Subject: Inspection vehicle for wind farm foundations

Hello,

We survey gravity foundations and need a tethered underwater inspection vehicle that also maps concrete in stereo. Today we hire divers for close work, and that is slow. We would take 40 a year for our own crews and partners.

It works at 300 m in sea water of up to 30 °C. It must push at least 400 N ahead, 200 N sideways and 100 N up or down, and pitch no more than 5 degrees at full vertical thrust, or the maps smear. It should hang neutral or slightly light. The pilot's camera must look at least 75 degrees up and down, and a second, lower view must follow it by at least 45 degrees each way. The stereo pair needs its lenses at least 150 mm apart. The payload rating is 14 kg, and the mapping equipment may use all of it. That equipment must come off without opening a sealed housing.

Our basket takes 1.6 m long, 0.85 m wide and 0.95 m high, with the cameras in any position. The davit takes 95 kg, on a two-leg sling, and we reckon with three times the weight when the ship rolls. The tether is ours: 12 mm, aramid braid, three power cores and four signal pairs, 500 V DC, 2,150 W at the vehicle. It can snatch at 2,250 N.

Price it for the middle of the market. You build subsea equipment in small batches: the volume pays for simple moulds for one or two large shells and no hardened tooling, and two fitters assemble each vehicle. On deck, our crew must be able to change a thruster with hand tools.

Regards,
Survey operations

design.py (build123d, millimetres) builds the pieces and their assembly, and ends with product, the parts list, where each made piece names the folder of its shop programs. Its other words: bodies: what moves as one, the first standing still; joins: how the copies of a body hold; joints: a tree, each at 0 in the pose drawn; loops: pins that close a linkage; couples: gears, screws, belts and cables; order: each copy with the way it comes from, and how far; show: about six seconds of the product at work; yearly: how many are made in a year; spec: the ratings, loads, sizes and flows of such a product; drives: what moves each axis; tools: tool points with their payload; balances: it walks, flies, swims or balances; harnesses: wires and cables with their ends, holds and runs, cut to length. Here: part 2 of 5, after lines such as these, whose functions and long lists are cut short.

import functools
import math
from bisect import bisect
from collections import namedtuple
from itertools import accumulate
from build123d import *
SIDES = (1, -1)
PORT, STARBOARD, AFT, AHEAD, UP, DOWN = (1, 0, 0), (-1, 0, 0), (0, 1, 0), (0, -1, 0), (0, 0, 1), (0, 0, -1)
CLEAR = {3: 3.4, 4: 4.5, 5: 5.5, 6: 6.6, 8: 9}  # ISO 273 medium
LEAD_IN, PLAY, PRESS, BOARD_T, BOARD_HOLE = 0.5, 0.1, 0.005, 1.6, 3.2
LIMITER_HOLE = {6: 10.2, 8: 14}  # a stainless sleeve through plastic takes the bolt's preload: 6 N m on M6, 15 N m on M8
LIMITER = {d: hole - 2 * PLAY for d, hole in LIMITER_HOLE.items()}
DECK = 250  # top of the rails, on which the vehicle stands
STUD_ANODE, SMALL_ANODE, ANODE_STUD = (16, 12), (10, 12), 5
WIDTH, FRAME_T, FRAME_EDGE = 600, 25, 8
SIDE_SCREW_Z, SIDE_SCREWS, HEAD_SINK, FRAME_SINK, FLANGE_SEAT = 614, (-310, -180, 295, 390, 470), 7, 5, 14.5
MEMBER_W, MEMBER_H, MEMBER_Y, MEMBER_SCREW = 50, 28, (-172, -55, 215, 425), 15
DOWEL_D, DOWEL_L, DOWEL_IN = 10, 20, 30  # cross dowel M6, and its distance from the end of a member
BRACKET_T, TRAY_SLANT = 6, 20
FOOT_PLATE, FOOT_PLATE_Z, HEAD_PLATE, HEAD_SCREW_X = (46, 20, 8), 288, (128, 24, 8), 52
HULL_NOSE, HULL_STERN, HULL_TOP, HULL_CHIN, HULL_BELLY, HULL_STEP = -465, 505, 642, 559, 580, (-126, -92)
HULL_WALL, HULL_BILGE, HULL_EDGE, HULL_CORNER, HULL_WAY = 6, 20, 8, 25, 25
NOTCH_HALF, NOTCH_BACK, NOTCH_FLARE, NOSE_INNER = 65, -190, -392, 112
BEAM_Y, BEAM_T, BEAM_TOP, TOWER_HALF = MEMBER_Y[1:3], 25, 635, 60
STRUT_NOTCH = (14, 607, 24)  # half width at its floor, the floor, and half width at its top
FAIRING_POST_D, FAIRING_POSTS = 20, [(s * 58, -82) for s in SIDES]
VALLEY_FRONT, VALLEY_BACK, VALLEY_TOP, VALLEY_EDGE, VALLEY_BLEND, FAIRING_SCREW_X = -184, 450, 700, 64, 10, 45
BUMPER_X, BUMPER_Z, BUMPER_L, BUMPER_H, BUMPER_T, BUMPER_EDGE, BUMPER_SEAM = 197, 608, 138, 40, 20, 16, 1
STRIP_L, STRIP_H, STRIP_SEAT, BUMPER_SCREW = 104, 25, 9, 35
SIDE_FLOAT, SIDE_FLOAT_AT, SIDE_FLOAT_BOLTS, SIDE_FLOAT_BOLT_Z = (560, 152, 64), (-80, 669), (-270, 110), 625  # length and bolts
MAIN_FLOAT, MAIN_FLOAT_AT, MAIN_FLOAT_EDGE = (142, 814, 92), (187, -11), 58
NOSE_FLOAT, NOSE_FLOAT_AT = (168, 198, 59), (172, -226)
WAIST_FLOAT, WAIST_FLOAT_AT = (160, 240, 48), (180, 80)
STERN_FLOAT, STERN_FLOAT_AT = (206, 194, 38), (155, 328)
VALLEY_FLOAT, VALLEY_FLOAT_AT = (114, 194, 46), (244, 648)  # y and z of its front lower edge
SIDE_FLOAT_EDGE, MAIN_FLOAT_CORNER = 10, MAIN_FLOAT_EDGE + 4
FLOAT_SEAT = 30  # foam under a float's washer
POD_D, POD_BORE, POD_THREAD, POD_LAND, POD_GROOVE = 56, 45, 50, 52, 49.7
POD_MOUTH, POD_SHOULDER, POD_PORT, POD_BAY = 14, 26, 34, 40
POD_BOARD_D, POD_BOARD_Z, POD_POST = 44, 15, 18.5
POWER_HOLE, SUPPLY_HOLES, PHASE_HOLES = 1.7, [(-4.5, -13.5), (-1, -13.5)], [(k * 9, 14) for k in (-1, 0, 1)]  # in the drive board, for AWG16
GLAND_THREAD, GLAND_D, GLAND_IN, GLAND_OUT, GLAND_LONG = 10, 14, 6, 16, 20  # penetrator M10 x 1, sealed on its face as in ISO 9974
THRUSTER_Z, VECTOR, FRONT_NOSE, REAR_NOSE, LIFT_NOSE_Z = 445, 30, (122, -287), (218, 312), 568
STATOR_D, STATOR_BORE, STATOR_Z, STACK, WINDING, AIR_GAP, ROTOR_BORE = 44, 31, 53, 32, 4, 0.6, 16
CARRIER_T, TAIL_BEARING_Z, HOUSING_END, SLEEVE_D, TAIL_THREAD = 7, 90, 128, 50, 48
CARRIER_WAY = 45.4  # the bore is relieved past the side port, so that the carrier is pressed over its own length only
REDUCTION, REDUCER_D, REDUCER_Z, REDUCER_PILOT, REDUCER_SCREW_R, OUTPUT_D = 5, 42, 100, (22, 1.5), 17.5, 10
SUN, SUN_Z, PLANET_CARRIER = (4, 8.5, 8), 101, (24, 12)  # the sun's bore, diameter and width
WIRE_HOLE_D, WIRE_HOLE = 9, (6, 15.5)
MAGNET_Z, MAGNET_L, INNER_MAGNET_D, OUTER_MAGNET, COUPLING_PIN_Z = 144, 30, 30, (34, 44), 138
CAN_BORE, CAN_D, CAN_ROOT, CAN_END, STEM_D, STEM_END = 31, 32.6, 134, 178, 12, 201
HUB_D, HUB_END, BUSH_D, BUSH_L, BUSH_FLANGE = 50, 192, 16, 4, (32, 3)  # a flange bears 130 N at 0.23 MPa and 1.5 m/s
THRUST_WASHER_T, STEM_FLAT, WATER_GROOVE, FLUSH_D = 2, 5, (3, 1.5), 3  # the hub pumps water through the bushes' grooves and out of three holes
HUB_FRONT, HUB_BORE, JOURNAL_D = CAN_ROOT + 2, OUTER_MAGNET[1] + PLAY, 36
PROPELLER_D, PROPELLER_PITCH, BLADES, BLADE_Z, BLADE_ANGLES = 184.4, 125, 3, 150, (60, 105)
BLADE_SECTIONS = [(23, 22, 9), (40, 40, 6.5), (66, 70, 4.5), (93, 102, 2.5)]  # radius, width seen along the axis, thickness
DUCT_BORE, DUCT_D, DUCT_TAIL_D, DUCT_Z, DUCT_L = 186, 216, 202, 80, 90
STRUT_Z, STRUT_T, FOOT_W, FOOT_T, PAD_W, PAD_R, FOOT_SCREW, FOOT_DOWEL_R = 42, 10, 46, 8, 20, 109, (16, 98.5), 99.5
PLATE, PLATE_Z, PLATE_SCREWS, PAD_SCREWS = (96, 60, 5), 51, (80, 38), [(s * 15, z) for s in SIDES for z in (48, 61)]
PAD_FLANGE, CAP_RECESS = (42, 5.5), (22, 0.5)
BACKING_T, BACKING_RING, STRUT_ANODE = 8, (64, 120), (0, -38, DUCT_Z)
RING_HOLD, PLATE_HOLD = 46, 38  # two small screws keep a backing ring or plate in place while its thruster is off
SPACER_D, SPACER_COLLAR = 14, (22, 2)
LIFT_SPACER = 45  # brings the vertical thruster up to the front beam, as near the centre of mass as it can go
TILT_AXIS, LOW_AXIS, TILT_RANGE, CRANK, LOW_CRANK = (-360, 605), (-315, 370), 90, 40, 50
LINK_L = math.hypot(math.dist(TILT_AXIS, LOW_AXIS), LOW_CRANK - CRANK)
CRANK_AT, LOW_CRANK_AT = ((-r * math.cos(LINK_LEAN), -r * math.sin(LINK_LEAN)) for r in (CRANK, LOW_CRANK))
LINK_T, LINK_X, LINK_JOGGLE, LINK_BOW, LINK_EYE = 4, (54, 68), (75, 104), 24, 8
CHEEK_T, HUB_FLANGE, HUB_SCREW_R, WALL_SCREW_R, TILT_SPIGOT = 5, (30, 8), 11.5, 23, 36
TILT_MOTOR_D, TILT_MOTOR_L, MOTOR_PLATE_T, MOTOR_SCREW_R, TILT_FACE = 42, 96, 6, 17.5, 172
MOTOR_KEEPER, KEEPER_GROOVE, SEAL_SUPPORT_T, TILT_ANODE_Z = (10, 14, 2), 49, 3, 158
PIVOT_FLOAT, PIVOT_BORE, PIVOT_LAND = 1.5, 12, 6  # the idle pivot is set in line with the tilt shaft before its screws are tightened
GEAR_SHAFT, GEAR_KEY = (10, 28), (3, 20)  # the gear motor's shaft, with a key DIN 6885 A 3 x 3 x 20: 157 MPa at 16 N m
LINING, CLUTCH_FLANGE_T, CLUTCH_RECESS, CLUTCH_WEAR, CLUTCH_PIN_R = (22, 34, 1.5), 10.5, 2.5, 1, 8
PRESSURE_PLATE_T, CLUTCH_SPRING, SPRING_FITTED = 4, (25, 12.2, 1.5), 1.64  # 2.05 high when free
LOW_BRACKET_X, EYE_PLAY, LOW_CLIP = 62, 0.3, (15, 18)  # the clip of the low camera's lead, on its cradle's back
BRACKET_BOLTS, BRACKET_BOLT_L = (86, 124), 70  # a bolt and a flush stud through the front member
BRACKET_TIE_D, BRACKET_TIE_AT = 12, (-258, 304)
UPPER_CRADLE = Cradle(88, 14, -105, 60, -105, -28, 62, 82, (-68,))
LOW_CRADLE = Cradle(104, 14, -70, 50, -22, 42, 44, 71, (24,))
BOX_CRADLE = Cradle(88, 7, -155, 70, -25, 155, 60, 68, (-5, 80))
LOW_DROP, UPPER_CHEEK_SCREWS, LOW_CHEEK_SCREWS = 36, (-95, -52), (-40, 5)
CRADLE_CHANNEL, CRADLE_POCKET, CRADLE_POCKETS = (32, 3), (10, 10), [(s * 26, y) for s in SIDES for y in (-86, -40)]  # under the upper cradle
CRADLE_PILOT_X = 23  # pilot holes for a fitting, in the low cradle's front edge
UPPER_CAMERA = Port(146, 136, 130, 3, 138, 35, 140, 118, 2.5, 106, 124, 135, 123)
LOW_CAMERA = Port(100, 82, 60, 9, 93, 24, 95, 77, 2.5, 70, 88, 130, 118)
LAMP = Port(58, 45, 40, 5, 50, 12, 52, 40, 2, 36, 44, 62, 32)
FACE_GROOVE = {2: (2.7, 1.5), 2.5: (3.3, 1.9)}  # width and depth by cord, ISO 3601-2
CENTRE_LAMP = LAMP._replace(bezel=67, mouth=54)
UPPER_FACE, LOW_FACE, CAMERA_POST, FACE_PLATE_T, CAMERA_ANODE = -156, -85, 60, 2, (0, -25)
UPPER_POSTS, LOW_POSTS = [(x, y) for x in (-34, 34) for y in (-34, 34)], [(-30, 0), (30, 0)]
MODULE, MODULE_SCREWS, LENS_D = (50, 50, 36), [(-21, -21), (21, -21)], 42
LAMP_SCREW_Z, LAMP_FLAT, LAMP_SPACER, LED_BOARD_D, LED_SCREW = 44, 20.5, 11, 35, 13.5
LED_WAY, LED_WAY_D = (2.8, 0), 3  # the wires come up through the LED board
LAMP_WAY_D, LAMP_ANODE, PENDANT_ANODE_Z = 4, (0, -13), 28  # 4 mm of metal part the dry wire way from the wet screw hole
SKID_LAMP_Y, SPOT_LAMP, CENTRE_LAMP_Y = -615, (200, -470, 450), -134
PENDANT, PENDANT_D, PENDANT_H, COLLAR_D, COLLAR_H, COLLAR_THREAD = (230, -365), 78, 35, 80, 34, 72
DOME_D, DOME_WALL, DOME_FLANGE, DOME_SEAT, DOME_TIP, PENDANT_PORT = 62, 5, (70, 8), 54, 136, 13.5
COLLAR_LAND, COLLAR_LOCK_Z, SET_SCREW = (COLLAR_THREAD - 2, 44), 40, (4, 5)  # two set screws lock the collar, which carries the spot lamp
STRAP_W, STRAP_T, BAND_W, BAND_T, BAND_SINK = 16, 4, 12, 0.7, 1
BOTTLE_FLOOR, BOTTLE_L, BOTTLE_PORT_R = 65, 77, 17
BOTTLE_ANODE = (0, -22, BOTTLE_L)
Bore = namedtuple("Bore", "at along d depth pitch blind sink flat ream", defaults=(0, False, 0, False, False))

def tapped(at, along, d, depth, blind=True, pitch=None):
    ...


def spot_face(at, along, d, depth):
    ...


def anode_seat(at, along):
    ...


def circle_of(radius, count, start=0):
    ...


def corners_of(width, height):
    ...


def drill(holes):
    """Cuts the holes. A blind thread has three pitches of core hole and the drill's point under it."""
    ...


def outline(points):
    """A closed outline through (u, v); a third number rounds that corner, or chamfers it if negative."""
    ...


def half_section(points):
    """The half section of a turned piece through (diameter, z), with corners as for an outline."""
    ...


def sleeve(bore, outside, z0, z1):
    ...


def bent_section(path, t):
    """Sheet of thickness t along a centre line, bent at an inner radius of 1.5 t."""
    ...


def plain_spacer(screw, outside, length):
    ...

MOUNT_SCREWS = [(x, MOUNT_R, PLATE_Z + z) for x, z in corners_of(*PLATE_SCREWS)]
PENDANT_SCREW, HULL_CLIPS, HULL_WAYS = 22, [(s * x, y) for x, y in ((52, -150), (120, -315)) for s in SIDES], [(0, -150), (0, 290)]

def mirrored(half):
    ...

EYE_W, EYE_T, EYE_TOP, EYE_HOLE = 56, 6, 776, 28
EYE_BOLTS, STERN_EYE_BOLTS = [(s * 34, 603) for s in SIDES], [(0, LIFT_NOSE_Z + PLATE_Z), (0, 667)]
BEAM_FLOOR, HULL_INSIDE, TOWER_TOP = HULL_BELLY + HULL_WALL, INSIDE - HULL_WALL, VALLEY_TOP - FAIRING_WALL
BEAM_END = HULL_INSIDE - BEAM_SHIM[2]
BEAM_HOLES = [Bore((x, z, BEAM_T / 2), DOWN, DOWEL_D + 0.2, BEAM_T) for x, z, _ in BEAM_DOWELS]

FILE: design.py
BEAM_HOLES += [Bore((s * BEAM_END, SIDE_SCREW_Z, 0), (-s, 0, 0), 7, DOWEL_IN + 12, blind=True) for s in SIDES]
BEAM_HOLES += [Bore((s * HEAD_SCREW_X, BEAM_FLOOR, 0), AFT, 7, DOWEL_IN + 12, blind=True) for s in SIDES]
BEAM_HOLES += [tapped((s * MAIN_FLOAT_AT[0], BEAM_TOP, 0), AHEAD, 6, 22) for s in SIDES]
FRONT_BEAM_HOLES, REAR_BEAM_HOLES = (BEAM_HOLES + [Bore((*p, BEAM_T / 2), DOWN, LIMITER_HOLE[8], BEAM_T) for p in bolts] for bolts in (EYE_BOLTS, STERN_EYE_BOLTS))
REAR_BEAM_HOLES += [Bore((x, LIFT_NOSE_Z + z, BEAM_T / 2), DOWN, LIMITER_HOLE[6], BEAM_T) for x, _, z in MOUNT_SCREWS]
REAR_BEAM_HOLES += [tapped((s * FAIRING_SCREW_X, TOWER_TOP, 0), AHEAD, 6, 22) for s in SIDES]
REAR_BEAM_HOLES += [tapped((s * PLATE_HOLD, LIFT_NOSE_Z + PLATE_Z, -BEAM_T / 2), UP, 4, 14) for s in SIDES]


def beam(middle, holes):
    with BuildPart() as member:
        extrude(outline(mirrored([(BEAM_END, BEAM_FLOOR, 16), (BEAM_END, BEAM_TOP, 2), *middle])), BEAM_T / 2, both=True)
        drill(holes)
    return member.part


def make_front_beam():  # upper cross member, notched for the vertical thruster's strut; lifting eye and head plate bridge the notch
    return beam([(STRUT_NOTCH[2], BEAM_TOP, 2), (*STRUT_NOTCH[:2], 6)], FRONT_BEAM_HOLES)


def make_rear_beam():  # upper cross member, with a tower for the vertical thruster and the fairing
    return beam([(TOWER_HALF, BEAM_TOP, 12), (TOWER_HALF, TOWER_TOP, 4)], REAR_BEAM_HOLES)


def make_beam_sleeve():
    return plain_spacer(8, LIMITER[8], BEAM_T)


def eye_plate(foot, bolts):
    with BuildPart() as eye:
        extrude(outline(mirrored([*foot, (EYE_W / 2, EYE_TOP, 26)])), EYE_T)
        drill([Bore((0, EYE_TOP - 27, 0), UP, EYE_HOLE, EYE_T), *[Bore((*p, 0), UP, CLEAR[8], EYE_T) for p in bolts]])
    return eye.part


def make_lifting_eye():
    x, z = EYE_BOLTS[0]
    return eye_plate([(x + 12, z - 14, 6), (x + 12, z + 14, 10), (EYE_W / 2, BEAM_TOP + 10, 20)], EYE_BOLTS)


def make_stern_eye():
    return eye_plate([(EYE_W / 2, STERN_EYE_BOLTS[0][1] - 16, 6)], STERN_EYE_BOLTS)


FAIRING_POST_H = TOWER_TOP - BEAM_FLOOR
FAIRING_POST_HOLES = [tapped((0, 0, 0), UP, 6, 22), tapped((0, 0, FAIRING_POST_H), DOWN, 6, 22)]


def make_fairing_post():
    with BuildPart() as post:
        revolve(sleeve(0, FAIRING_POST_D, 0, FAIRING_POST_H), Axis.Z)
        drill(FAIRING_POST_HOLES)
    return post.part


BUMPER_HOLES = [h for s in SIDES for h in (spot_face((s * BUMPER_SCREW, 0, STRIP_SEAT), DOWN, FLANGE_SEAT, 4), Bore((s * BUMPER_SCREW, 0, STRIP_SEAT), DOWN, CLEAR[6], STRIP_SEAT))]


def make_bumper():
    with BuildPart() as bumper:
        with BuildSketch():
            SlotOverall(BUMPER_L, BUMPER_H)
        extrude(amount=BUMPER_T)
        fillet(bumper.edges().group_by(Axis.Z)[-1], BUMPER_EDGE)
        with BuildSketch(Plane.XY.offset(STRIP_SEAT)):
            Rectangle(STRIP_L, STRIP_H)
        extrude(amount=BUMPER_T, mode=Mode.SUBTRACT)
        with BuildSketch(*[Plane.YZ.offset(s * (STRIP_L + BUMPER_SEAM) / 2) for s in SIDES]):
            Rectangle(2 * BUMPER_H, 2 * BUMPER_H)
            RectangleRounded(BUMPER_H - 2 * BUMPER_SEAM, 2 * (BUMPER_T - BUMPER_SEAM), BUMPER_EDGE - BUMPER_SEAM, mode=Mode.SUBTRACT)
        extrude(amount=BUMPER_SEAM / 2, both=True, mode=Mode.SUBTRACT)  # the seams of the end caps
        drill(BUMPER_HOLES)
    return bumper.part


def make_bumper_strip():  # the rubber insert, which hides the screws
    with BuildPart() as strip:
        extrude(outline(mirrored([(STRIP_H / 2, STRIP_SEAT), (STRIP_H / 2, BUMPER_T + 3, 10)])), STRIP_L / 2, both=True)
    return strip.part


def float_holes(points, height):
    return [h for p in points for h in (spot_face((*p, height), DOWN, 26, height - FLOAT_SEAT), Bore((*p, FLOAT_SEAT), DOWN, 8, FLOAT_SEAT))]


SIDE_FLOAT_SCREWS = [(y - SIDE_FLOAT_AT[0], s * (SIDE_FLOAT_BOLT_Z - SIDE_FLOAT_AT[1])) for y in SIDE_FLOAT_BOLTS for s in SIDES]
SIDE_FLOAT_HOLES = float_holes(SIDE_FLOAT_SCREWS, SIDE_FLOAT[2])  # two rows, so that it fits either side
MAIN_FLOAT_HOLES = float_holes([(0, y - MAIN_FLOAT_AT[1]) for y in BEAM_Y], MAIN_FLOAT[2])


def float_block(size, corner, edge=0, holes=()):
    with BuildPart() as block:
        with BuildSketch():
            RectangleRounded(*size[:2], corner)
        extrude(amount=size[2])
        if edge:
            fillet(block.edges().group_by(Axis.Z)[-1], edge)
        drill(holes)
    return block.part


def make_side_float():
    return float_block(SIDE_FLOAT, SIDE_FLOAT_EDGE + 4, SIDE_FLOAT_EDGE, SIDE_FLOAT_HOLES)


def make_main_float():
    return float_block(MAIN_FLOAT, MAIN_FLOAT_CORNER, MAIN_FLOAT_EDGE, MAIN_FLOAT_HOLES)


def make_nose_float():
    return float_block(NOSE_FLOAT, 20)


def make_waist_float():
    return float_block(WAIST_FLOAT, 20)


def make_stern_float():
    return float_block(STERN_FLOAT, 20)


def make_valley_float():  # lies over the navigation pod, rounded to the fairing's tail
    width, length, height = VALLEY_FLOAT
    with BuildPart() as block:
        extrude(outline([(0, 0), (length, 0), (length, height, height - 1), (0, height)]), width / 2, both=True)
    return block.part


# ---------------------------------------------------------------- pressure pods
POD_RING_Z, TAIL_RING_Z = POD_SHOULDER - 2.5, DUCT_Z + 5
MOUTH = [(POD_BORE, POD_MOUTH, -0.3), (POD_THREAD, POD_MOUTH, -0.7), (POD_THREAD, POD_MOUTH + 5), (POD_THREAD - 1.6, POD_MOUTH + 5), (POD_THREAD - 1.6, POD_MOUTH + 7),
         (POD_LAND - 0.06, POD_MOUTH + 7, -0.3), (POD_LAND - 0.06, POD_RING_Z - 1), (POD_GROOVE, POD_RING_Z - 1), (POD_GROOVE, POD_RING_Z + 1), (POD_LAND - 0.06, POD_RING_Z + 1),
         (POD_LAND - 0.06, POD_SHOULDER), (POD_D, POD_SHOULDER)]  # thread M50 x 1, relief, and the groove of a 1.5 mm O-ring
PORT_FACE = POD_D / 2 - 1
SIDE_PORT = [spot_face((0, -POD_D / 2, POD_PORT), AFT, GLAND_D + 1, 1), tapped((0, -PORT_FACE, POD_PORT), AFT, GLAND_THREAD, GLAND_IN, False, 1)]


def make_pod_cap():
    with BuildPart() as cap:
        revolve(half_section([(0, CAP_RECESS[1]), CAP_RECESS, (CAP_RECESS[0] + 1, 0), (POD_D, 0, 16), (POD_D, POD_SHOULDER),
                              (POD_LAND, POD_SHOULDER, -LEAD_IN), (POD_LAND, POD_MOUTH + 6), (POD_THREAD, POD_MOUTH + 6),
                              (POD_THREAD, POD_MOUTH), (POD_THREAD + 0.4, POD_MOUTH), (POD_THREAD + 0.4, POD_MOUTH - 2.5), (POD_BORE, POD_MOUTH - 2.5), (POD_BORE, 9), (POD_BORE - 7, 5.5), (0, 5.5)]), Axis.Z)
        drill(POD_CAP_HOLES)
    return cap.part


POD_CAP_HOLES = [spot_face((x, 0, 0), UP, 4, 3) for x in (-8, 8)]  # for a pin spanner


def make_round_board(d=POD_BOARD_D, screw=POD_POST):
    with BuildPart() as board:
        with BuildSketch():
            Circle(d / 2)
            with Locations((-screw, 0), (screw, 0)):
                Circle(BOARD_HOLE / 2, mode=Mode.SUBTRACT)
        extrude(amount=BOARD_T)
    return board.part


def make_drive_board():
    with BuildPart() as board:
        add(make_round_board())
        drill([Bore((*p, 0), UP, POWER_HOLE, BOARD_T) for p in SUPPLY_HOLES + PHASE_HOLES])
    return board.part


def make_navigation_board():
    return make_round_board()


def make_lamp_control_board():
    return make_round_board()


def make_led_board():
    with BuildPart() as board:
        add(make_round_board(LED_BOARD_D, LED_SCREW))
        drill([Bore((*LED_WAY, 0), UP, LED_WAY_D, BOARD_T)])
    return board.part


BOTTLE_PORTS = [(0, 0), *circle_of(BOTTLE_PORT_R, 4, 45)]
BOTTLE_POSTS = [tapped((s * POD_POST, 0, BOTTLE_FLOOR), UP, 3, 7) for s in SIDES]
PAYLOAD_BOTTLE_HOLES = BOTTLE_POSTS + [tapped((*p, BOTTLE_L), DOWN, GLAND_THREAD, BOTTLE_L - BOTTLE_FLOOR, False, 1) for p in BOTTLE_PORTS] + [anode_seat(BOTTLE_ANODE, DOWN)]
NAVIGATION_POD_HOLES = PAYLOAD_BOTTLE_HOLES[:4] + [anode_seat((*BOTTLE_PORTS[2], BOTTLE_L), DOWN)]


def make_payload_bottle(holes=PAYLOAD_BOTTLE_HOLES):
    with BuildPart() as bottle:
        revolve(half_section([*MOUTH, (POD_D, BOTTLE_L, -1), (0, BOTTLE_L), (0, BOTTLE_FLOOR), (POD_BORE, BOTTLE_FLOOR)]), Axis.Z)
        drill(holes)
    return bottle.part


def make_navigation_pod():
    return make_payload_bottle(NAVIGATION_POD_HOLES)


# ---------------------------------------------------------------- thruster: z from the nose aft, y toward the mounting pad
BEARINGS = {"688": (8, 10.6, 16, 5), "6000": (10, 15.1, 26, 8), "6902": (15, 19.2, 28, 7)}  # bore, inner ring, outside, width
STATOR_END, CARRIER_END = STATOR_Z + STACK, POD_BAY + CARRIER_T
REDUCER_SCREWS = circle_of(REDUCER_SCREW_R, 4, 45)
MOTOR_HOUSING_HOLES = SIDE_PORT + [tapped((*p, REDUCER_Z), DOWN, 3, REDUCER_Z - TAIL_BEARING_Z, blind=False) for p in REDUCER_SCREWS]


def make_motor_housing():
    seat, width = BEARINGS["6000"][2:]
    fit, groove, relief, pilot = SLEEVE_D - 0.06, SLEEVE_D - 2.3, HOUSING_END - 10, REDUCER_PILOT[0] + 0.03
    with BuildPart() as housing:
        revolve(half_section([(CARRIER_WAY, POD_MOUTH, -0.3), *MOUTH[1:], (POD_D, STRUT_Z), (fit, STRUT_Z),
                              (fit, TAIL_RING_Z - 1), (groove, TAIL_RING_Z - 1), (groove, TAIL_RING_Z + 1), (fit, TAIL_RING_Z + 1),
                              (fit, relief, -LEAD_IN), (TAIL_THREAD - 1.6, relief), (TAIL_THREAD - 1.6, relief + 2), (TAIL_THREAD, relief + 2), (TAIL_THREAD, HOUSING_END, -0.7),
                              (REDUCER_D + 0.4, HOUSING_END, -LEAD_IN), (REDUCER_D + 0.4, REDUCER_Z), (pilot, REDUCER_Z, -0.3),
                              (pilot, TAIL_BEARING_Z + width), (seat - 2 * PRESS, TAIL_BEARING_Z + width), (seat - 2 * PRESS, TAIL_BEARING_Z, -LEAD_IN),
                              (STATOR_D - 2, TAIL_BEARING_Z), (STATOR_D - 2, STATOR_END), (STATOR_D + 0.05, STATOR_END), (STATOR_D + 0.05, CARRIER_END),
                              (POD_BORE, CARRIER_END), (POD_BORE, POD_BAY), (CARRIER_WAY, POD_BAY - 0.75)]), Axis.Z)
        drill(MOTOR_HOUSING_HOLES)
    return housing.part


BEARING_CARRIER_HOLES = [tapped((s * POD_POST, 0, POD_BAY), UP, 3, CARRIER_T, blind=False) for s in SIDES]
BEARING_CARRIER_HOLES += [Bore((s * WIRE_HOLE[0], WIRE_HOLE[1], POD_BAY), UP, WIRE_HOLE_D, CARRIER_T) for s in SIDES]


def make_bearing_carrier():
    seat, width = BEARINGS["688"][2:]
    with BuildPart() as carrier:
        revolve(half_section([(seat - 2, POD_BAY), (POD_BORE + 0.05, POD_BAY), (POD_BORE + 0.05, CARRIER_END, -0.3), (seat - 2 * PRESS, CARRIER_END, -0.3),
                              (seat - 2 * PRESS, CARRIER_END - width - 0.3), (seat - 2, CARRIER_END - width - 0.3)]), Axis.Z)
        drill(BEARING_CARRIER_HOLES)
    return carrier.part


def make_motor_shaft():
    nose, tail, seat, pinion = BEARINGS["688"][0] + PRESS, BEARINGS["6000"][0] + PRESS, ROTOR_BORE - 0.03, SUN[0] + 0.03
    start, end = CARRIER_END - BEARINGS["688"][3], SUN_Z + SUN[2]
    with BuildPart() as shaft:
        revolve(half_section([(0, start), (nose, start, -LEAD_IN), (nose, CARRIER_END), (nose + 2, CARRIER_END), (nose + 2, STATOR_Z - 1), (seat, STATOR_Z - 1, -LEAD_IN), (seat, STATOR_END),
                              (ROTOR_BORE + 3, STATOR_END), (ROTOR_BORE + 3, STATOR_END + 3), (tail + 3, STATOR_END + 3), (tail + 3, TAIL_BEARING_Z), (tail, TAIL_BEARING_Z),
                              (tail, SUN_Z, -LEAD_IN), (pinion, SUN_Z), (pinion, end, -0.3), (0, end)]), Axis.Z)
    return shaft.part


CLIP_GROOVE, CLIP_T = 9, 1.1  # DIN 6799 9
CLIP_Z = HUB_END + BUSH_FLANGE[1] + 0.5 + THRUST_WASHER_T


def make_coupling_cover():
    """The closed wall between the two magnet rings, with the journal and the stem that the propeller runs on."""
    floor, journal = HOUSING_END + 2.5, JOURNAL_D - 2 * PLAY
    with BuildPart() as cover:
        revolve(half_section([(SLEEVE_D, DUCT_Z, -LEAD_IN), (POD_D, DUCT_Z), (POD_D, CAN_ROOT, -2), (journal, CAN_ROOT), (journal, MAGNET_Z - 1, -LEAD_IN),
                              (CAN_D, MAGNET_Z - 1), (CAN_D, CAN_END, -1), (STEM_D - 0.15, CAN_END),
                              (STEM_D - 0.15, CLIP_Z), (CLIP_GROOVE, CLIP_Z), (CLIP_GROOVE, CLIP_Z + CLIP_T + 0.05), (STEM_D - 0.15, CLIP_Z + CLIP_T + 0.05), (STEM_D - 0.15, STEM_END, -LEAD_IN),
                              (0, STEM_END), (0, MAGNET_Z + MAGNET_L + 1), (CAN_BORE, MAGNET_Z + MAGNET_L + 1), (CAN_BORE, floor, -LEAD_IN), (TAIL_THREAD + 0.4, floor),
                              (TAIL_THREAD + 0.4, HOUSING_END), (TAIL_THREAD, HOUSING_END), (TAIL_THREAD, HOUSING_END - 9), (SLEEVE_D, HOUSING_END - 9)]), Axis.Z)
        with BuildSketch(Plane.XY.offset(CAN_END)), Locations((0, STEM_FLAT + STEM_D / 2)):
            Rectangle(STEM_D, STEM_D)
        extrude(amount=STEM_END - CAN_END, mode=Mode.SUBTRACT)  # the flat keys the thrust washers, and lets water along the bushes
    return cover.part


def make_thrust_washer():  # the counterface on each side of the hub's web, which is renewed when worn
    with BuildPart() as washer:
        with BuildSketch():
            Circle(BUSH_FLANGE[0] / 2)
            Circle(STEM_D / 2 + PLAY / 2, mode=Mode.SUBTRACT)
            with Locations((0, STEM_FLAT + PLAY)):
                Rectangle(STEM_D, 2, align=(Align.CENTER, Align.MIN))
        extrude(amount=THRUST_WASHER_T)
    return washer.part


HUB_WEB = CAN_END + THRUST_WASHER_T + PLAY + BUSH_FLANGE[1]
HUB_GROOVES = circle_of(JOURNAL_D / 2, 6, 30)


def make_propeller_bush():  # one from each end of the hub, so that a flange takes the thrust either way; lubricated by the water
    with BuildPart() as bush:
        revolve(half_section([(STEM_D, -BUSH_FLANGE[1], -LEAD_IN), (BUSH_FLANGE[0], -BUSH_FLANGE[1]), (BUSH_FLANGE[0], 0), (BUSH_D + 0.08, 0),
                              (BUSH_D + 0.08, BUSH_L, -0.3), (STEM_D, BUSH_L)]), Axis.Z)
        with BuildSketch(Plane.XY.offset(-BUSH_FLANGE[1])), PolarLocations(0, 2, angular_range=180):
            Rectangle(2 * BUSH_FLANGE[0], WATER_GROOVE[0])
        extrude(amount=WATER_GROOVE[1], mode=Mode.SUBTRACT)
    return bush.part


def make_hub_bush():  # ahead of the magnets, so that they and the blades lie between the bearings
    with BuildPart() as bush:
        revolve(half_section([(JOURNAL_D, HUB_FRONT, -LEAD_IN), (HUB_BORE + 0.08, HUB_FRONT), (HUB_BORE + 0.08, MAGNET_Z, -LEAD_IN), (JOURNAL_D, MAGNET_Z)]), Axis.Z)
        with BuildSketch(Plane.XY.offset(HUB_FRONT)):
            for end in HUB_GROOVES[:3]:
                SlotCenterPoint((0, 0), end, WATER_GROOVE[0])
        extrude(amount=MAGNET_Z - HUB_FRONT, mode=Mode.SUBTRACT)
    return bush.part


def make_propeller():
    with BuildPart() as blade:
        for radius, width, thickness in BLADE_SECTIONS:
            pitch = math.atan2(PROPELLER_PITCH, 2 * math.pi * radius)
            with BuildSketch(Plane((radius, 0, BLADE_Z), AFT, PORT)):
                Ellipse(width / 2 / math.cos(pitch), thickness / 2, rotation=math.degrees(pitch))
        loft()
        revolve(sleeve(0, PROPELLER_D, DUCT_Z, HUB_END), Axis.Z, mode=Mode.INTERSECT)
    magnet_end = MAGNET_Z + MAGNET_L
    with BuildPart() as propeller:
        revolve(half_section([(HUB_BORE, HUB_FRONT, -LEAD_IN), (HUB_D, HUB_FRONT), (HUB_D, HUB_WEB, 20), (HUB_D - 12, HUB_END, 3), (BUSH_D, HUB_END), (BUSH_D, HUB_WEB, -LEAD_IN),
                              (CAN_D + 3, HUB_WEB), (CAN_D + 3, magnet_end), (HUB_BORE, magnet_end)]), Axis.Z)
        with PolarLocations(0, BLADES):
            add(blade.part)
        drill([Bore((0, 0, CAN_END + THRUST_WASHER_T / 2), (*way, 0), FLUSH_D, HUB_D) for way in circle_of(1, BLADES, 60)])
    return propeller.part


FOOT_SCREWS = corners_of(2 * FOOT_SCREW[0], 2 * FOOT_SCREW[1])
DUCT_DOWELS = [(0, s * FOOT_DOWEL_R, DUCT_Z) for s in SIDES]  # centre the duct on the propeller
DUCT_HOLES = [tapped((*p, DUCT_Z), UP, 5, 15) for p in FOOT_SCREWS] + [Bore(p, UP, 3.1, 6, blind=True, sink=4) for p in DUCT_DOWELS]


def make_duct():
    end = DUCT_Z + DUCT_L
    with BuildPart() as duct:
        revolve(half_section([(DUCT_BORE, DUCT_Z, 4), (DUCT_D, DUCT_Z, 3), (DUCT_D, DUCT_Z + 30, 150), (DUCT_TAIL_D, end, 3), (DUCT_BORE, end, 3)]), Axis.Z)
        drill(DUCT_HOLES)
    return duct.part


STRUT_HOLES = [Bore((*p, DUCT_Z - FOOT_T), UP, CLEAR[5], FOOT_T) for p in FOOT_SCREWS] + [Bore((x, PAD_R, z), AHEAD, CLEAR[5], PAD_FLANGE[1]) for x, z in PAD_SCREWS]
STRUT_HOLES += [Bore(p, DOWN, 3, 6, blind=True, ream=True) for p in DUCT_DOWELS] + [anode_seat(STRUT_ANODE, DOWN)]


def make_strut():
    foot, under = PAD_R - DUCT_BORE / 2, PAD_R - PAD_FLANGE[1]
    with BuildPart() as strut:
        for width, start, end in ((PAD_W, STRUT_Z, DUCT_Z - FOOT_T), (FOOT_W, DUCT_Z - FOOT_T, DUCT_Z)):
            with BuildSketch(Plane.XY.offset(start)) as plan:
                arm = [(width / 2, PAD_R, 2), (width / 2, PAD_R - foot, 2), (STRUT_T / 2, PAD_R - foot - 6, 6)]
                head = arm if width == FOOT_W else [(PAD_FLANGE[0] / 2, PAD_R, 1), (PAD_FLANGE[0] / 2, under, 1), (STRUT_T / 2, under, 5.5)]
                add(outline(mirrored(head + [(x, -y, r) for x, y, r in arm[::-1]])))
                Circle(POD_D / 2)
                fillet([v for v in plan.vertices() if abs(v.X) < STRUT_T and abs(v.Y) < POD_D], 6)
                Circle(SLEEVE_D / 2, mode=Mode.SUBTRACT)
            extrude(amount=end - start)
        drill(STRUT_HOLES)
    return strut.part


THRUSTER_PLATE_HOLES = [tapped((x, PLATE_Z - z, PLATE[2]), DOWN, 5, PLATE[2], blind=False) for x, z in PAD_SCREWS]
BACKING_HOLES = [tapped((*p, BACKING_T), DOWN, 6, BACKING_T, blind=False) for p in corners_of(*PLATE_SCREWS)]
BACKING_PLATE_HOLES = BACKING_HOLES + [Bore((s * PLATE_HOLD, 0, BACKING_T), DOWN, CLEAR[4], BACKING_T) for s in SIDES]
BACKING_RING_HOLES = BACKING_HOLES + [tapped((0, s * RING_HOLD, BACKING_T), DOWN, 4, BACKING_T, blind=False) for s in SIDES]


def make_thruster_plate():
    with BuildPart() as plate:
        with BuildSketch():
            RectangleRounded(*PLATE[:2], 8)
            with Locations(corners_of(*PLATE_SCREWS)):
                Circle(CLEAR[6] / 2, mode=Mode.SUBTRACT)
        extrude(amount=PLATE[2])
        drill(THRUSTER_PLATE_HOLES)
    return plate.part


def make_backing_plate():
    with BuildPart() as plate:
        with BuildSketch():
            RectangleRounded(*PLATE[:2], 8)
            RectangleRounded(PLATE[0] - 34, PLATE[1] - 22, 8, mode=Mode.SUBTRACT)
        extrude(amount=BACKING_T)
        drill(BACKING_PLATE_HOLES)
    return plate.part


def make_backing_ring():  # spreads a thruster's moment over the hull's floor
    with BuildPart() as ring:
        with BuildSketch():
            Circle(BACKING_RING[1] / 2)
            Circle(BACKING_RING[0] / 2, mode=Mode.SUBTRACT)
        extrude(amount=BACKING_T)
        drill(BACKING_RING_HOLES)
    return ring.part


def make_thruster_spacer(length=HULL_BELLY - HULL_CHIN, wall=HULL_WALL):
    """Its spigot stands on the backing ring or plate, so that the screw clamps metal to metal; the collar bears on the plastic."""
    neck, end = length - SPACER_COLLAR[1], length + wall
    with BuildPart() as spacer:
        revolve(half_section([(CLEAR[6], 0), (SPACER_D, 0, -0.3), (SPACER_D, neck), (SPACER_COLLAR[0], neck), (SPACER_COLLAR[0], length, -0.3), (LIMITER[6], length), (LIMITER[6], end, -0.2),
                              (CLEAR[6], end)]), Axis.Z)
    return spacer.part


def make_lift_spacer():
    return make_thruster_spacer(LIFT_SPACER, BEAM_T)


def make_lamp_spacer():
    return plain_spacer(6, SPACER_D, LAMP_SPACER)


def make_hull_sleeve():
    return plain_spacer(6, LIMITER[6], HULL_WALL)


# ---------------------------------------------------------------- tilt unit: z from its cap toward the cameras
TILT_END, MOTOR_BACK = TILT_FACE + HULL_WALL, POD_BAY + MOTOR_KEEPER[2]
GEAR_FACE = MOTOR_BACK + TILT_MOTOR_L
TILT_FLOOR, TILT_BEARING_Z, SEAL = GEAR_FACE + MOTOR_PLATE_T, TILT_FACE - 19, (18, 32, 7)
SEAL_Z = TILT_END - SEAL[2] - LEAD_IN
HUB_FACE = TILT_END + NOTCH_HALF - UPPER_CRADLE.width / 2 - CHEEK_T
KEY_Z, KEYWAY_END = TILT_FLOOR + 1.5 + GEAR_KEY[1] / 2, TILT_FLOOR + GEAR_KEY[1] + 0.5
CLUTCH_FACE, PRESSURE_FACE = HUB_FACE - LINING[2], HUB_FACE + CHEEK_T + LINING[2]
CLUTCH_FLOOR, SPRING_SEAT, CLUTCH_PINS = CLUTCH_FACE - CLUTCH_RECESS, PRESSURE_FACE + PRESSURE_PLATE_T, circle_of(CLUTCH_PIN_R, 2, -30)
PIVOT_BLOCK_HOLES = [tapped((*p, TILT_FACE), DOWN, 4, 12) for p in circle_of(WALL_SCREW_R, 4, 45)]
TILT_HOUSING_HOLES = SIDE_PORT + PIVOT_BLOCK_HOLES
TILT_ANODE = (0, POD_D / 2 - 1.5, TILT_ANODE_Z)
TILT_HOUSING_HOLES += [spot_face((0, POD_D / 2, TILT_ANODE_Z), AHEAD, STUD_ANODE[0] + 1, POD_D / 2 - TILT_ANODE[1]), anode_seat(TILT_ANODE, AHEAD)]


def spigot(d):
    return [(POD_D, TILT_FACE, -1), (d, TILT_FACE), (d, TILT_END, -LEAD_IN)]


def make_tilt_housing():
    seat, ledge, near, far = BEARINGS["6902"][2], SEAL_Z - SEAL_SUPPORT_T, POD_BAY - 0.3, MOTOR_BACK + 0.7
    with BuildPart() as housing:
        revolve(half_section([*MOUTH, *spigot(TILT_SPIGOT), (SEAL[1], TILT_END, -LEAD_IN), (SEAL[1], ledge), (seat - 2 * PRESS, ledge, -0.3),
                              (seat - 2 * PRESS, TILT_BEARING_Z), (seat - 3, TILT_BEARING_Z), (seat - 3, TILT_FLOOR), (POD_BORE, TILT_FLOOR),
                              (POD_BORE, far), (KEEPER_GROOVE, far), (KEEPER_GROOVE, near), (POD_BORE, near)]), Axis.Z)
        drill(TILT_HOUSING_HOLES)
    return housing.part


def make_seal_support():  # backs the seal right up to the shaft
    bore, outside, back = SEAL[0] + 0.4, SEAL[1] - PLAY, SEAL_Z - SEAL_SUPPORT_T
    with BuildPart() as ring:
        revolve(half_section([(bore, back), (outside, back, -0.2), (outside, SEAL_Z), (bore, SEAL_Z, -0.2)]), Axis.Z)
    return ring.part


def make_motor_keeper():  # two reach into the housing's groove, under the board's posts; without them the gear motor pulls out by those posts
    reach = KEEPER_GROOVE / 2 - 0.3
    with BuildPart() as keeper:
        with BuildSketch(Plane.XY.offset(POD_BAY)):
            Circle(reach)
            with Locations((reach, 0)):
                RectangleRounded(2 * MOTOR_KEEPER[0], MOTOR_KEEPER[1], 2, mode=Mode.INTERSECT)
            with Locations((POD_POST, 0)):
                Circle(CLEAR[3] / 2, mode=Mode.SUBTRACT)
        extrude(amount=MOTOR_KEEPER[2])
    return keeper.part


MOTOR_PLATE_HOLES = [Bore((*p, TILT_FLOOR), DOWN, CLEAR[3], MOTOR_PLATE_T, sink=6.7) for p in circle_of(MOTOR_SCREW_R, 4, 45)]
MOTOR_PLATE_HOLES += [Bore((0, s * MOTOR_SCREW_R, TILT_FLOOR), DOWN, 3, MOTOR_PLATE_T, ream=True) for s in SIDES]
TILT_HOUSING_HOLES += [Bore((0, s * MOTOR_SCREW_R, TILT_FLOOR), UP, 3.1, 6, blind=True, sink=5) for s in SIDES]  # for the dowels that take the motor's torque


def make_motor_plate():
    with BuildPart() as plate:
        revolve(half_section([(22 + PLAY, GEAR_FACE), (POD_BORE - 0.05, GEAR_FACE), (POD_BORE - 0.05, TILT_FLOOR, -LEAD_IN), (22 + PLAY, TILT_FLOOR)]), Axis.Z)
        drill(MOTOR_PLATE_HOLES)
    return plate.part


HUB_SCREWS = circle_of(HUB_SCREW_R, 4, 45)
TILT_STUB_HOLES = [tapped((*p, HUB_FACE), DOWN, 4, HUB_FLANGE[1], blind=False) for p in HUB_SCREWS]

TILT_SHAFT_HOLES = [tapped((0, 0, CLUTCH_FLOOR), DOWN, 8, 13), *[Bore((*p, CLUTCH_FLOOR), DOWN, 3.1, 5, blind=True) for p in CLUTCH_PINS]]
PRESSURE_PLATE_HOLES = [Bore((*p, CLUTCH_FLOOR + CLUTCH_WEAR), UP, 3, 6, blind=True, ream=True) for p in CLUTCH_PINS]


def flange(d, face, thickness):
    return [(SEAL[0], face - thickness), (d, face - thickness, -LEAD_IN), (d, face, -LEAD_IN)]


def make_tilt_shaft():
    journal, shoulder = BEARINGS["6902"][0] + PRESS, TILT_BEARING_Z + 2 * BEARINGS["6902"][3]
    bore, floor = GEAR_SHAFT[0], GEAR_FACE + GEAR_SHAFT[1] + 1
    with BuildPart() as shaft:
        revolve(half_section([(0, floor), (bore, floor), (bore, TILT_FLOOR, -LEAD_IN), (journal, TILT_FLOOR, -LEAD_IN), (journal, shoulder), (SEAL[0] - 1, shoulder), (SEAL[0], shoulder + 2),
                              *flange(LINING[1], CLUTCH_FACE, CLUTCH_FLANGE_T), (LINING[0], CLUTCH_FACE), (LINING[0], CLUTCH_FLOOR), (0, CLUTCH_FLOOR)]), Axis.Z)
        with BuildSketch(Plane.XZ), Locations((0, TILT_FLOOR)):
            SlotCenterToCenter(2 * (KEYWAY_END - TILT_FLOOR), GEAR_KEY[0], rotation=90)
        extrude(amount=-journal, mode=Mode.SUBTRACT)  # keyway, through one wall
        drill(TILT_SHAFT_HOLES)
    return shaft.part


def make_pressure_plate():  # its spigot centres the cheek on the shaft, and two dowels make it turn with the shaft
    spigot, tip, nose, end = LINING[0] - PLAY, CLUTCH_FLOOR + CLUTCH_WEAR, CLUTCH_SPRING[1] - 2 * PLAY, SPRING_SEAT + 2.6
    with BuildPart() as plate:
        revolve(half_section([(CLEAR[8], tip), (spigot, tip, -0.3), (spigot, PRESSURE_FACE), (LINING[1], PRESSURE_FACE), (LINING[1], SPRING_SEAT, -LEAD_IN), (nose, SPRING_SEAT), (nose, end, -0.2),
                              (CLEAR[8], end)]), Axis.Z)
        drill(PRESSURE_PLATE_HOLES)
    return plate.part


def make_tilt_stub():  # floats 3 mm, for the moulded notch's width
    journal, tip = PIVOT_BORE - 0.15, TILT_END - PIVOT_LAND - 8
    with BuildPart() as stub:
        revolve(half_section([(0, tip), (journal, tip, -LEAD_IN), (journal, TILT_END + 3), (SEAL[0], TILT_END + 3), *flange(HUB_FLANGE[0], HUB_FACE, HUB_FLANGE[1]), (0, HUB_FACE)]), Axis.Z)
        drill(TILT_STUB_HOLES)
    return stub.part


def make_pivot_block():  # its short land lets the moulded wall lean 1.5 degrees
    back, land = TILT_FACE - 20, TILT_END - PIVOT_LAND
    with BuildPart() as block:
        revolve(half_section([(PIVOT_BORE + 2, back), (POD_D, back, -1), *spigot(TILT_SPIGOT - 2 * PIVOT_FLOAT), (PIVOT_BORE, TILT_END, -LEAD_IN), (PIVOT_BORE, land), (PIVOT_BORE + 2, land - 1)]), Axis.Z)
        drill(PIVOT_BLOCK_HOLES)
    return block.part


def cradle(size, holes):
    """A base with a round saddle along y; the base is notched where a band clamp passes."""
    with BuildPart() as block:
        with BuildSketch():
            add(outline(mirrored([(size.width / 2, size.front, 3), (size.width / 2, size.back, 3)])))
            with Locations([(s * (size.saddle + size.width) / 2, y) for s in SIDES for y in size.bands]):
                RectangleRounded(size.width, BAND_W + 12, 5.5, mode=Mode.SUBTRACT)
        extrude(amount=size.base)
        extrude(saddle_outline(size), saddle_top(size))
        with Locations((0, 0, size.axis)):
            Cylinder(size.seat, 400, rotation=(90, 0, 0), mode=Mode.SUBTRACT)
        drill(holes)
    return block.part


def saddle_outline(size):
    return outline(mirrored([(size.saddle / 2, size.start, 3), (size.saddle / 2, size.back, 3)]))


def saddle_top(size):
    return round(size.axis - math.sqrt(size.seat ** 2 - (size.saddle / 2 - 3) ** 2))


def cheek_screws(size, places):
    return [tapped((s * size.width / 2, y, size.base / 2), (-s, 0, 0), 5, 18) for s in SIDES for y in places]


LAMP_SEAT = (0, CENTRE_LAMP_Y + LAMP_SCREW_Z, UPPER_CRADLE.axis - UPPER_CRADLE.seat + 1)
LAMP_HEAD_Z = 13
UPPER_CRADLE_HOLES = cheek_screws(UPPER_CRADLE, UPPER_CHEEK_SCREWS) + [spot_face(LAMP_SEAT, DOWN, FLANGE_SEAT, LAMP_SEAT[2] - LAMP_HEAD_Z), Bore(LAMP_SEAT, DOWN, CLEAR[6], LAMP_SEAT[2])]
UPPER_CRADLE_HOLES += [spot_face((*p, 0), UP, *CRADLE_POCKET) for p in CRADLE_POCKETS]
LOW_CRADLE_HOLES = cheek_screws(LOW_CRADLE, LOW_CHEEK_SCREWS) + [Bore((s * CRADLE_PILOT_X, LOW_CRADLE.front, LOW_CRADLE.base / 2), AFT, 3, 10, blind=True) for s in SIDES]
LOW_CRADLE_HOLES += [tapped((LOW_CLIP[0], LOW_CRADLE.back, LOW_CLIP[1]), AHEAD, 6, 16)]
BOX_SCREW_Y = (MEMBER_Y[2] - MEMBER_Y[1]) / 2
BOX_CRADLE_HOLES = [h for s in SIDES for h in (spot_face((0, s * BOX_SCREW_Y, 9), DOWN, FLANGE_SEAT, 5), Bore((0, s * BOX_SCREW_Y, 9), DOWN, CLEAR[6], 9))]


def make_upper_cradle():
    with BuildPart() as block:
        add(cradle(UPPER_CRADLE, UPPER_CRADLE_HOLES))
        with BuildSketch():
            Rectangle(CRADLE_CHANNEL[0], -2 * UPPER_CRADLE.front)
        extrude(amount=CRADLE_CHANNEL[1], mode=Mode.SUBTRACT)
    return block.part


def make_low_cradle():
    return cradle(LOW_CRADLE, LOW_CRADLE_HOLES)


def make_box_cradle():
    return cradle(BOX_CRADLE, BOX_CRADLE_HOLES)


UPPER_CHEEK_HOLES = [tapped((*CRANK_AT, CHEEK_T), DOWN, 5, CHEEK_T, blind=False)]
DRIVE_CHEEK_HOLES = [Bore((0, 0, CHEEK_T), DOWN, LINING[0], CHEEK_T, ream=True), *UPPER_CHEEK_HOLES]
LOW_CHEEK_HOLES = [tapped((*p, CHEEK_T), DOWN, 5, CHEEK_T, blind=False) for p in (LOW_CRANK_AT, (0, 0))]


def make_upper_cheek(hub=tuple(Bore((*p, 0), UP, CLEAR[4], CHEEK_T) for p in HUB_SCREWS)):
    with BuildPart() as cheek:
        extrude(outline([(18, -18, 17), (18, 18, 17), (UPPER_CRADLE.front, 18, 3), (UPPER_CRADLE.front, -1, 3), (-62, -1, 6), (-47, -18, 6)]), CHEEK_T)
        drill([Bore((y, UPPER_CRADLE.base / 2, 0), UP, CLEAR[5], CHEEK_T) for y in UPPER_CHEEK_SCREWS])
        drill([*hub, *UPPER_CHEEK_HOLES])
    return cheek.part


def make_drive_cheek():  # the clutch's disc
    return make_upper_cheek(DRIVE_CHEEK_HOLES[:1])


def make_low_cheek():
    with BuildPart() as cheek:
        extrude(outline([(14, -LOW_DROP - 1, 3), (14, 11, 10), (-LOW_CRANK - 10, 3, 8), (-LOW_CRANK - 10, -LOW_DROP - 1, 3)]), CHEEK_T)
        drill([Bore((y, LOW_CRADLE.base / 2 - LOW_DROP, 0), UP, CLEAR[5], CHEEK_T) for y in LOW_CHEEK_SCREWS])
        drill(LOW_CHEEK_HOLES)
    return cheek.part


MEMBER_FACE = MEMBER_Y[0] - MEMBER_W / 2
PIVOT_REACH, PIVOT_RISE = MEMBER_FACE - LOW_AXIS[0], LOW_AXIS[1] - DECK - MEMBER_H / 2
PORT_BRACKET_PATH = STARBOARD_BRACKET_PATH = [(LOW_BRACKET_X + BRACKET_T / 2, -PIVOT_REACH - 20), (LOW_BRACKET_X + BRACKET_T / 2, -BRACKET_T / 2), (BRACKET_BOLTS[1] + 14, -BRACKET_T / 2)]
PORT_BRACKET_HOLES, STARBOARD_BRACKET_HOLES = ([Bore((LOW_BRACKET_X, -PIVOT_REACH, s * PIVOT_RISE), PORT, LINK_EYE, BRACKET_T, ream=True),
                                                Bore((BRACKET_BOLTS[0], 0, 0), AHEAD, CLEAR[6], BRACKET_T), tapped((BRACKET_BOLTS[1], 0, 0), AHEAD, 6, BRACKET_T, blind=False)] for s in SIDES)


def make_port_bracket():
    half = MEMBER_H / 2 - 1
    with BuildPart() as bracket:
        extrude(bent_section(PORT_BRACKET_PATH, BRACKET_T), 2 * PIVOT_RISE, both=True)
        extrude(Plane.YZ * outline([(1, -half), (1, half), (-20, half, 6), (4 - PIVOT_REACH, PIVOT_RISE + 16, 11), (-16 - PIVOT_REACH, PIVOT_RISE + 2, 11), (-34, -half, 10)]),
                WIDTH, mode=Mode.INTERSECT)
        drill([*PORT_BRACKET_HOLES, Bore((LOW_BRACKET_X, BRACKET_TIE_AT[0] - MEMBER_FACE, BRACKET_TIE_AT[1] - DECK - MEMBER_H / 2), PORT, CLEAR[6], BRACKET_T)])
    return bracket.part


BRACKET_TIE_HOLES = [tapped((0, 0, s * LOW_BRACKET_X), (0, 0, -s), 6, 16) for s in SIDES]


def make_bracket_tie():
    with BuildPart() as rod:
        Cylinder(BRACKET_TIE_D / 2, 2 * LOW_BRACKET_X)
        drill(BRACKET_TIE_HOLES)
    return rod.part


def make_starboard_bracket():
    with BuildPart() as bracket:
        mirror(make_port_bracket(), Plane.XY)
    return bracket.part


LINK_STEP = LINK_X[1] - LINK_X[0]
TILT_LINK_PATH = [(-12, LINK_T / 2), (LINK_JOGGLE[0], LINK_T / 2), (LINK_JOGGLE[1], LINK_STEP + LINK_T / 2), (LINK_L + 12, LINK_STEP + LINK_T / 2)]
TILT_LINK_HOLES = [Bore(at, AFT, LINK_EYE, LINK_T, ream=True) for at in ((0, 0, 0), (LINK_L, LINK_STEP, 0))]


def make_tilt_link():
    """Joggled from the upper platform out to the wider lower one, and bowed so that it clears the upper axle when the cameras look up."""
    end = [(-8, 8, 7), (-8, -10, 7), (14, -LINK_BOW - 8, 15)]
    throat = [(26, 5 - LINK_BOW, 12), (6, 8, 5)]
    with BuildPart() as link:
        extrude(bent_section(TILT_LINK_PATH, LINK_T), 2 * LINK_BOW, both=True)
        extrude(Plane.XZ * outline(throat + end + [(LINK_L - x, z, r) for x, z, r in (throat + end)[::-1]]), 2 * LINK_STEP, both=True, mode=Mode.INTERSECT)
        drill(TILT_LINK_HOLES)
    return link.part


# The collars hold link and brackets clear of the heads of the cheeks' screws, which pass under them
BUSH_COLLARS = {"Pivot": LOW_BRACKET_X - LOW_CRADLE.width / 2 - CHEEK_T, "Upper link": LINK_X[0] - UPPER_CRADLE.width / 2 - CHEEK_T, "Low link": LINK_X[1] - LOW_CRADLE.width / 2 - CHEEK_T}


def make_pivot_bush(collar=BUSH_COLLARS["Pivot"], eye=BRACKET_T):
    shoulder, end = collar - EYE_PLAY, collar + eye + EYE_PLAY
    with BuildPart() as bush:
        revolve(half_section([(5.1, 0), (11, 0, -0.3), (11, shoulder), (LINK_EYE - 0.06, shoulder), (LINK_EYE - 0.06, end, -0.3), (5.1, end)]), Axis.Z)
    return bush.part


def make_upper_link_bush():
    return make_pivot_bush(BUSH_COLLARS["Upper link"], LINK_T)


def make_low_link_bush():
    return make_pivot_bush(BUSH_COLLARS["Low link"], LINK_T)


# ---------------------------------------------------------------- cameras and lamps: a screwed bezel holds a flat window on a land, with an O-ring in a groove of the land
LAND_H, LAND_EDGE, BEZEL_THREAD, RELIEF = 1.5, 0.4, 8, 2.5


def window_seat(port):
    """The front of a housing, from its bore over the land and the thread to the end of the thread's relief."""
    seat = port.lip + port.pane
    start, end = seat + LAND_H, seat + LAND_H + BEZEL_THREAD
    return [(port.bore, seat, LAND_EDGE), (port.window, seat), (port.window, start), (port.thread, start, -0.7), (port.thread, end), (port.thread - 1.6, end), (port.thread - 1.6, end + RELIEF)]


def seal_groove(port):
    """Inner and outer diameter, rim and floor."""
    inner, seat, (width, depth) = round(1.01 * port.seal, 1), port.lip + port.pane, FACE_GROOVE[port.cord]
    return inner, inner + 2 * width, seat, seat + depth


def bezel_end(port):
    return port.lip + port.pane + LAND_H + BEZEL_THREAD + RELIEF


def bezel(port, holes=()):
    seat, end = port.lip + port.pane, bezel_end(port) - 0.5
    with BuildPart() as ring:
        revolve(half_section([(port.mouth, 0), (port.bezel, 0, 2), (port.bezel, end, -LEAD_IN), (port.thread, end), (port.thread, seat + 1), (port.thread + 0.4, seat + 1), (port.thread + 0.4, seat + 1 - RELIEF),
                              (port.window + 0.4, seat + 1 - RELIEF), (port.window + 0.4, port.lip), (port.aperture, port.lip), (port.aperture, port.lip - 1)]), Axis.Z)
        drill(holes)
    return ring.part


def window(d, start, thickness, edge=0.8):
    with BuildPart() as pane:
        revolve(half_section([(0, start), (d, start, -edge), (d, start + thickness, -edge), (0, start + thickness)]), Axis.Z)
    return pane.part


def camera_holes(port, posts):
    return [tapped((0, 0, port.length), DOWN, GLAND_THREAD, port.length - port.floor, False, 1), *[tapped((*p, port.floor), UP, 3, 7) for p in posts],
            anode_seat((*CAMERA_ANODE, port.length), DOWN)]


UPPER_HOUSING_HOLES, LOW_HOUSING_HOLES = camera_holes(UPPER_CAMERA, UPPER_POSTS), camera_holes(LOW_CAMERA, LOW_POSTS)
LAMP_BODY_HOLES = [Bore((-LED_WAY[0], 0, LAMP.floor), UP, LAMP_WAY_D, LAMP.length - LAMP.floor - GLAND_IN - 2), tapped((0, 0, LAMP.length), DOWN, GLAND_THREAD, GLAND_IN + 2, pitch=1),
                   spot_face((0, LAMP.body / 2, LAMP_SCREW_Z), AHEAD, 17, LAMP.body / 2 - LAMP_FLAT), tapped((0, LAMP_FLAT, LAMP_SCREW_Z), AHEAD, 6, 10.5),
                   *[tapped((s * LED_SCREW, 0, LAMP.floor), UP, 3, 8) for s in SIDES], anode_seat((*LAMP_ANODE, LAMP.length), DOWN)]


def band_groove(d, z):
    """Keeps a housing from sliding in its band clamp."""
    half = BAND_W / 2 + 0.75
    return [(d, z - half), (d - 2 * BAND_SINK, z - half), (d - 2 * BAND_SINK, z + half), (d, z + half)]


def housing(port, holes, guard=0, band=0):
    neck = bezel_end(port)
    collar = [(guard, neck, -1), (guard, neck + 14, -1), (port.body, neck + 14)] if guard else [(port.body, neck)]
    with BuildPart() as can:
        revolve(half_section([*window_seat(port), *collar, *(band_groove(port.body, band) if band else []),
                              (port.body, port.length, 4), (0, port.length), (0, port.floor), (port.bore, port.floor)]), Axis.Z)
        revolve(sleeve(*seal_groove(port)), Axis.Z, mode=Mode.SUBTRACT)
        drill(holes)
    return can.part


def make_upper_housing():
    return housing(UPPER_CAMERA, UPPER_HOUSING_HOLES, band=UPPER_CRADLE.bands[0] - UPPER_FACE)


def make_low_housing():
    return housing(LOW_CAMERA, LOW_HOUSING_HOLES, guard=LOW_CAMERA.bezel + 6, band=LOW_CRADLE.bands[0] - LOW_FACE)


def make_lamp_body():
    return housing(LAMP, LAMP_BODY_HOLES)


def make_upper_bezel():
    return bezel(UPPER_CAMERA)


def make_low_bezel():
    return bezel(LOW_CAMERA)


LAMP_BEZEL_HOLES = [Bore((0, -LAMP.window / 2, 0), UP, 2.5, 2.5, blind=True)]  # for a pin spanner


def make_lamp_bezel():
    return bezel(LAMP, LAMP_BEZEL_HOLES)


def make_centre_bezel():
    return bezel(CENTRE_LAMP)


def make_upper_window():
    return window(UPPER_CAMERA.window, UPPER_CAMERA.lip, UPPER_CAMERA.pane)


def make_low_window():
    return window(LOW_CAMERA.window, LOW_CAMERA.lip, LOW_CAMERA.pane)


def make_lamp_window():
    return window(LAMP.window, LAMP.lip, LAMP.pane, 0.4)


def make_upper_face_plate(port=UPPER_CAMERA, posts=UPPER_POSTS):
    with BuildPart() as plate:
        with BuildSketch(Plane.XY.offset(-FACE_PLATE_T)):
            Circle(port.bore / 2 - 1)
            Circle(LENS_D / 2 + 1, mode=Mode.SUBTRACT)
            with Locations(posts + MODULE_SCREWS):
                Circle(CLEAR[3] / 2, mode=Mode.SUBTRACT)
        extrude(amount=FACE_PLATE_T)
    return plate.part


def make_low_face_plate():
    return make_upper_face_plate(LOW_CAMERA, LOW_POSTS)


def make_reflector():
    start, end = LAMP.lip + LAMP.pane + 0.5, LAMP.floor - 6
    with BuildPart() as cone:
        revolve(half_section([(LAMP.bore - 2, start), (LAMP.bore + 0.06, start), (LAMP.bore + 0.06, end, -LEAD_IN), (LAMP.bore - 12, end)]), Axis.Z)
    return cone.part


# Pendant lamp: z runs down from the hull
PENDANT_FLOOR, PENDANT_BORE, PENDANT_ANODE = 8, 32, (0, 1 - PENDANT_D / 2, PENDANT_ANODE_Z)
PENDANT_BODY_HOLES = [tapped((s * PENDANT_SCREW, 0, 0), UP, 6, 14) for s in SIDES]
PENDANT_BODY_HOLES += [spot_face((0, -PENDANT_D / 2, PENDANT_PORT), AFT, GLAND_D + 1, 1), tapped((0, 1 - PENDANT_D / 2, PENDANT_PORT), AFT, GLAND_THREAD, (PENDANT_D - PENDANT_BORE) / 2, False, 1)]
PENDANT_BODY_HOLES += [spot_face((0, -PENDANT_D / 2, PENDANT_ANODE_Z), AFT, SMALL_ANODE[0] + 1, 1), anode_seat(PENDANT_ANODE, AFT)]
PENDANT_BODY_HOLES += [tapped((s * 21, 0, DOME_SEAT), DOWN, 3, 8) for s in SIDES]


def make_pendant_body():
    with BuildPart() as can:
        revolve(half_section([(0, 0), (PENDANT_D, 0, -1), (PENDANT_D, PENDANT_H, -1), (COLLAR_LAND[0], PENDANT_H), COLLAR_LAND, (COLLAR_THREAD, COLLAR_LAND[1]),
                              (COLLAR_THREAD, DOME_SEAT - LAND_H, -0.7), (DOME_D - 2, DOME_SEAT - LAND_H), (DOME_D - 2, DOME_SEAT), (PENDANT_BORE, DOME_SEAT), (PENDANT_BORE, PENDANT_FLOOR), (0, PENDANT_FLOOR)]), Axis.Z)
        drill(PENDANT_BODY_HOLES)
    return can.part


COLLAR_LOCKS = [(Vector(0, 0, COLLAR_LOCK_Z) + Vector(way) * COLLAR_D / 2, Vector(way)) for way in circle_of(1, 4, -45)[:2]]
PENDANT_COLLAR_HOLES = [tapped(tuple(at), tuple(-way), SET_SCREW[0], (COLLAR_D - COLLAR_THREAD) / 2, blind=False) for at, way in COLLAR_LOCKS]


def make_pendant_collar():
    start, end, lip, plain = PENDANT_H + 0.5, PENDANT_H + COLLAR_H, DOME_SEAT + DOME_FLANGE[1], COLLAR_THREAD + 0.4
    with BuildPart() as collar:
        revolve(half_section([(plain, start), (COLLAR_D, start, -LEAD_IN), (COLLAR_D, end, -1), (DOME_D + 1, end, -LEAD_IN), (DOME_D + 1, lip), (DOME_FLANGE[0] + 0.5, lip), (DOME_FLANGE[0] + 0.5, DOME_SEAT + RELIEF),
                              (plain, DOME_SEAT + RELIEF), (plain, DOME_SEAT), (COLLAR_THREAD, DOME_SEAT), (COLLAR_THREAD, COLLAR_LAND[1]), (plain, COLLAR_LAND[1])]), Axis.Z)
        drill(PENDANT_COLLAR_HOLES)
    return collar.part


SPOT_REACH = math.dist(PENDANT, (SPOT_LAMP[0], SPOT_LAMP[1] + LAMP_SCREW_Z))
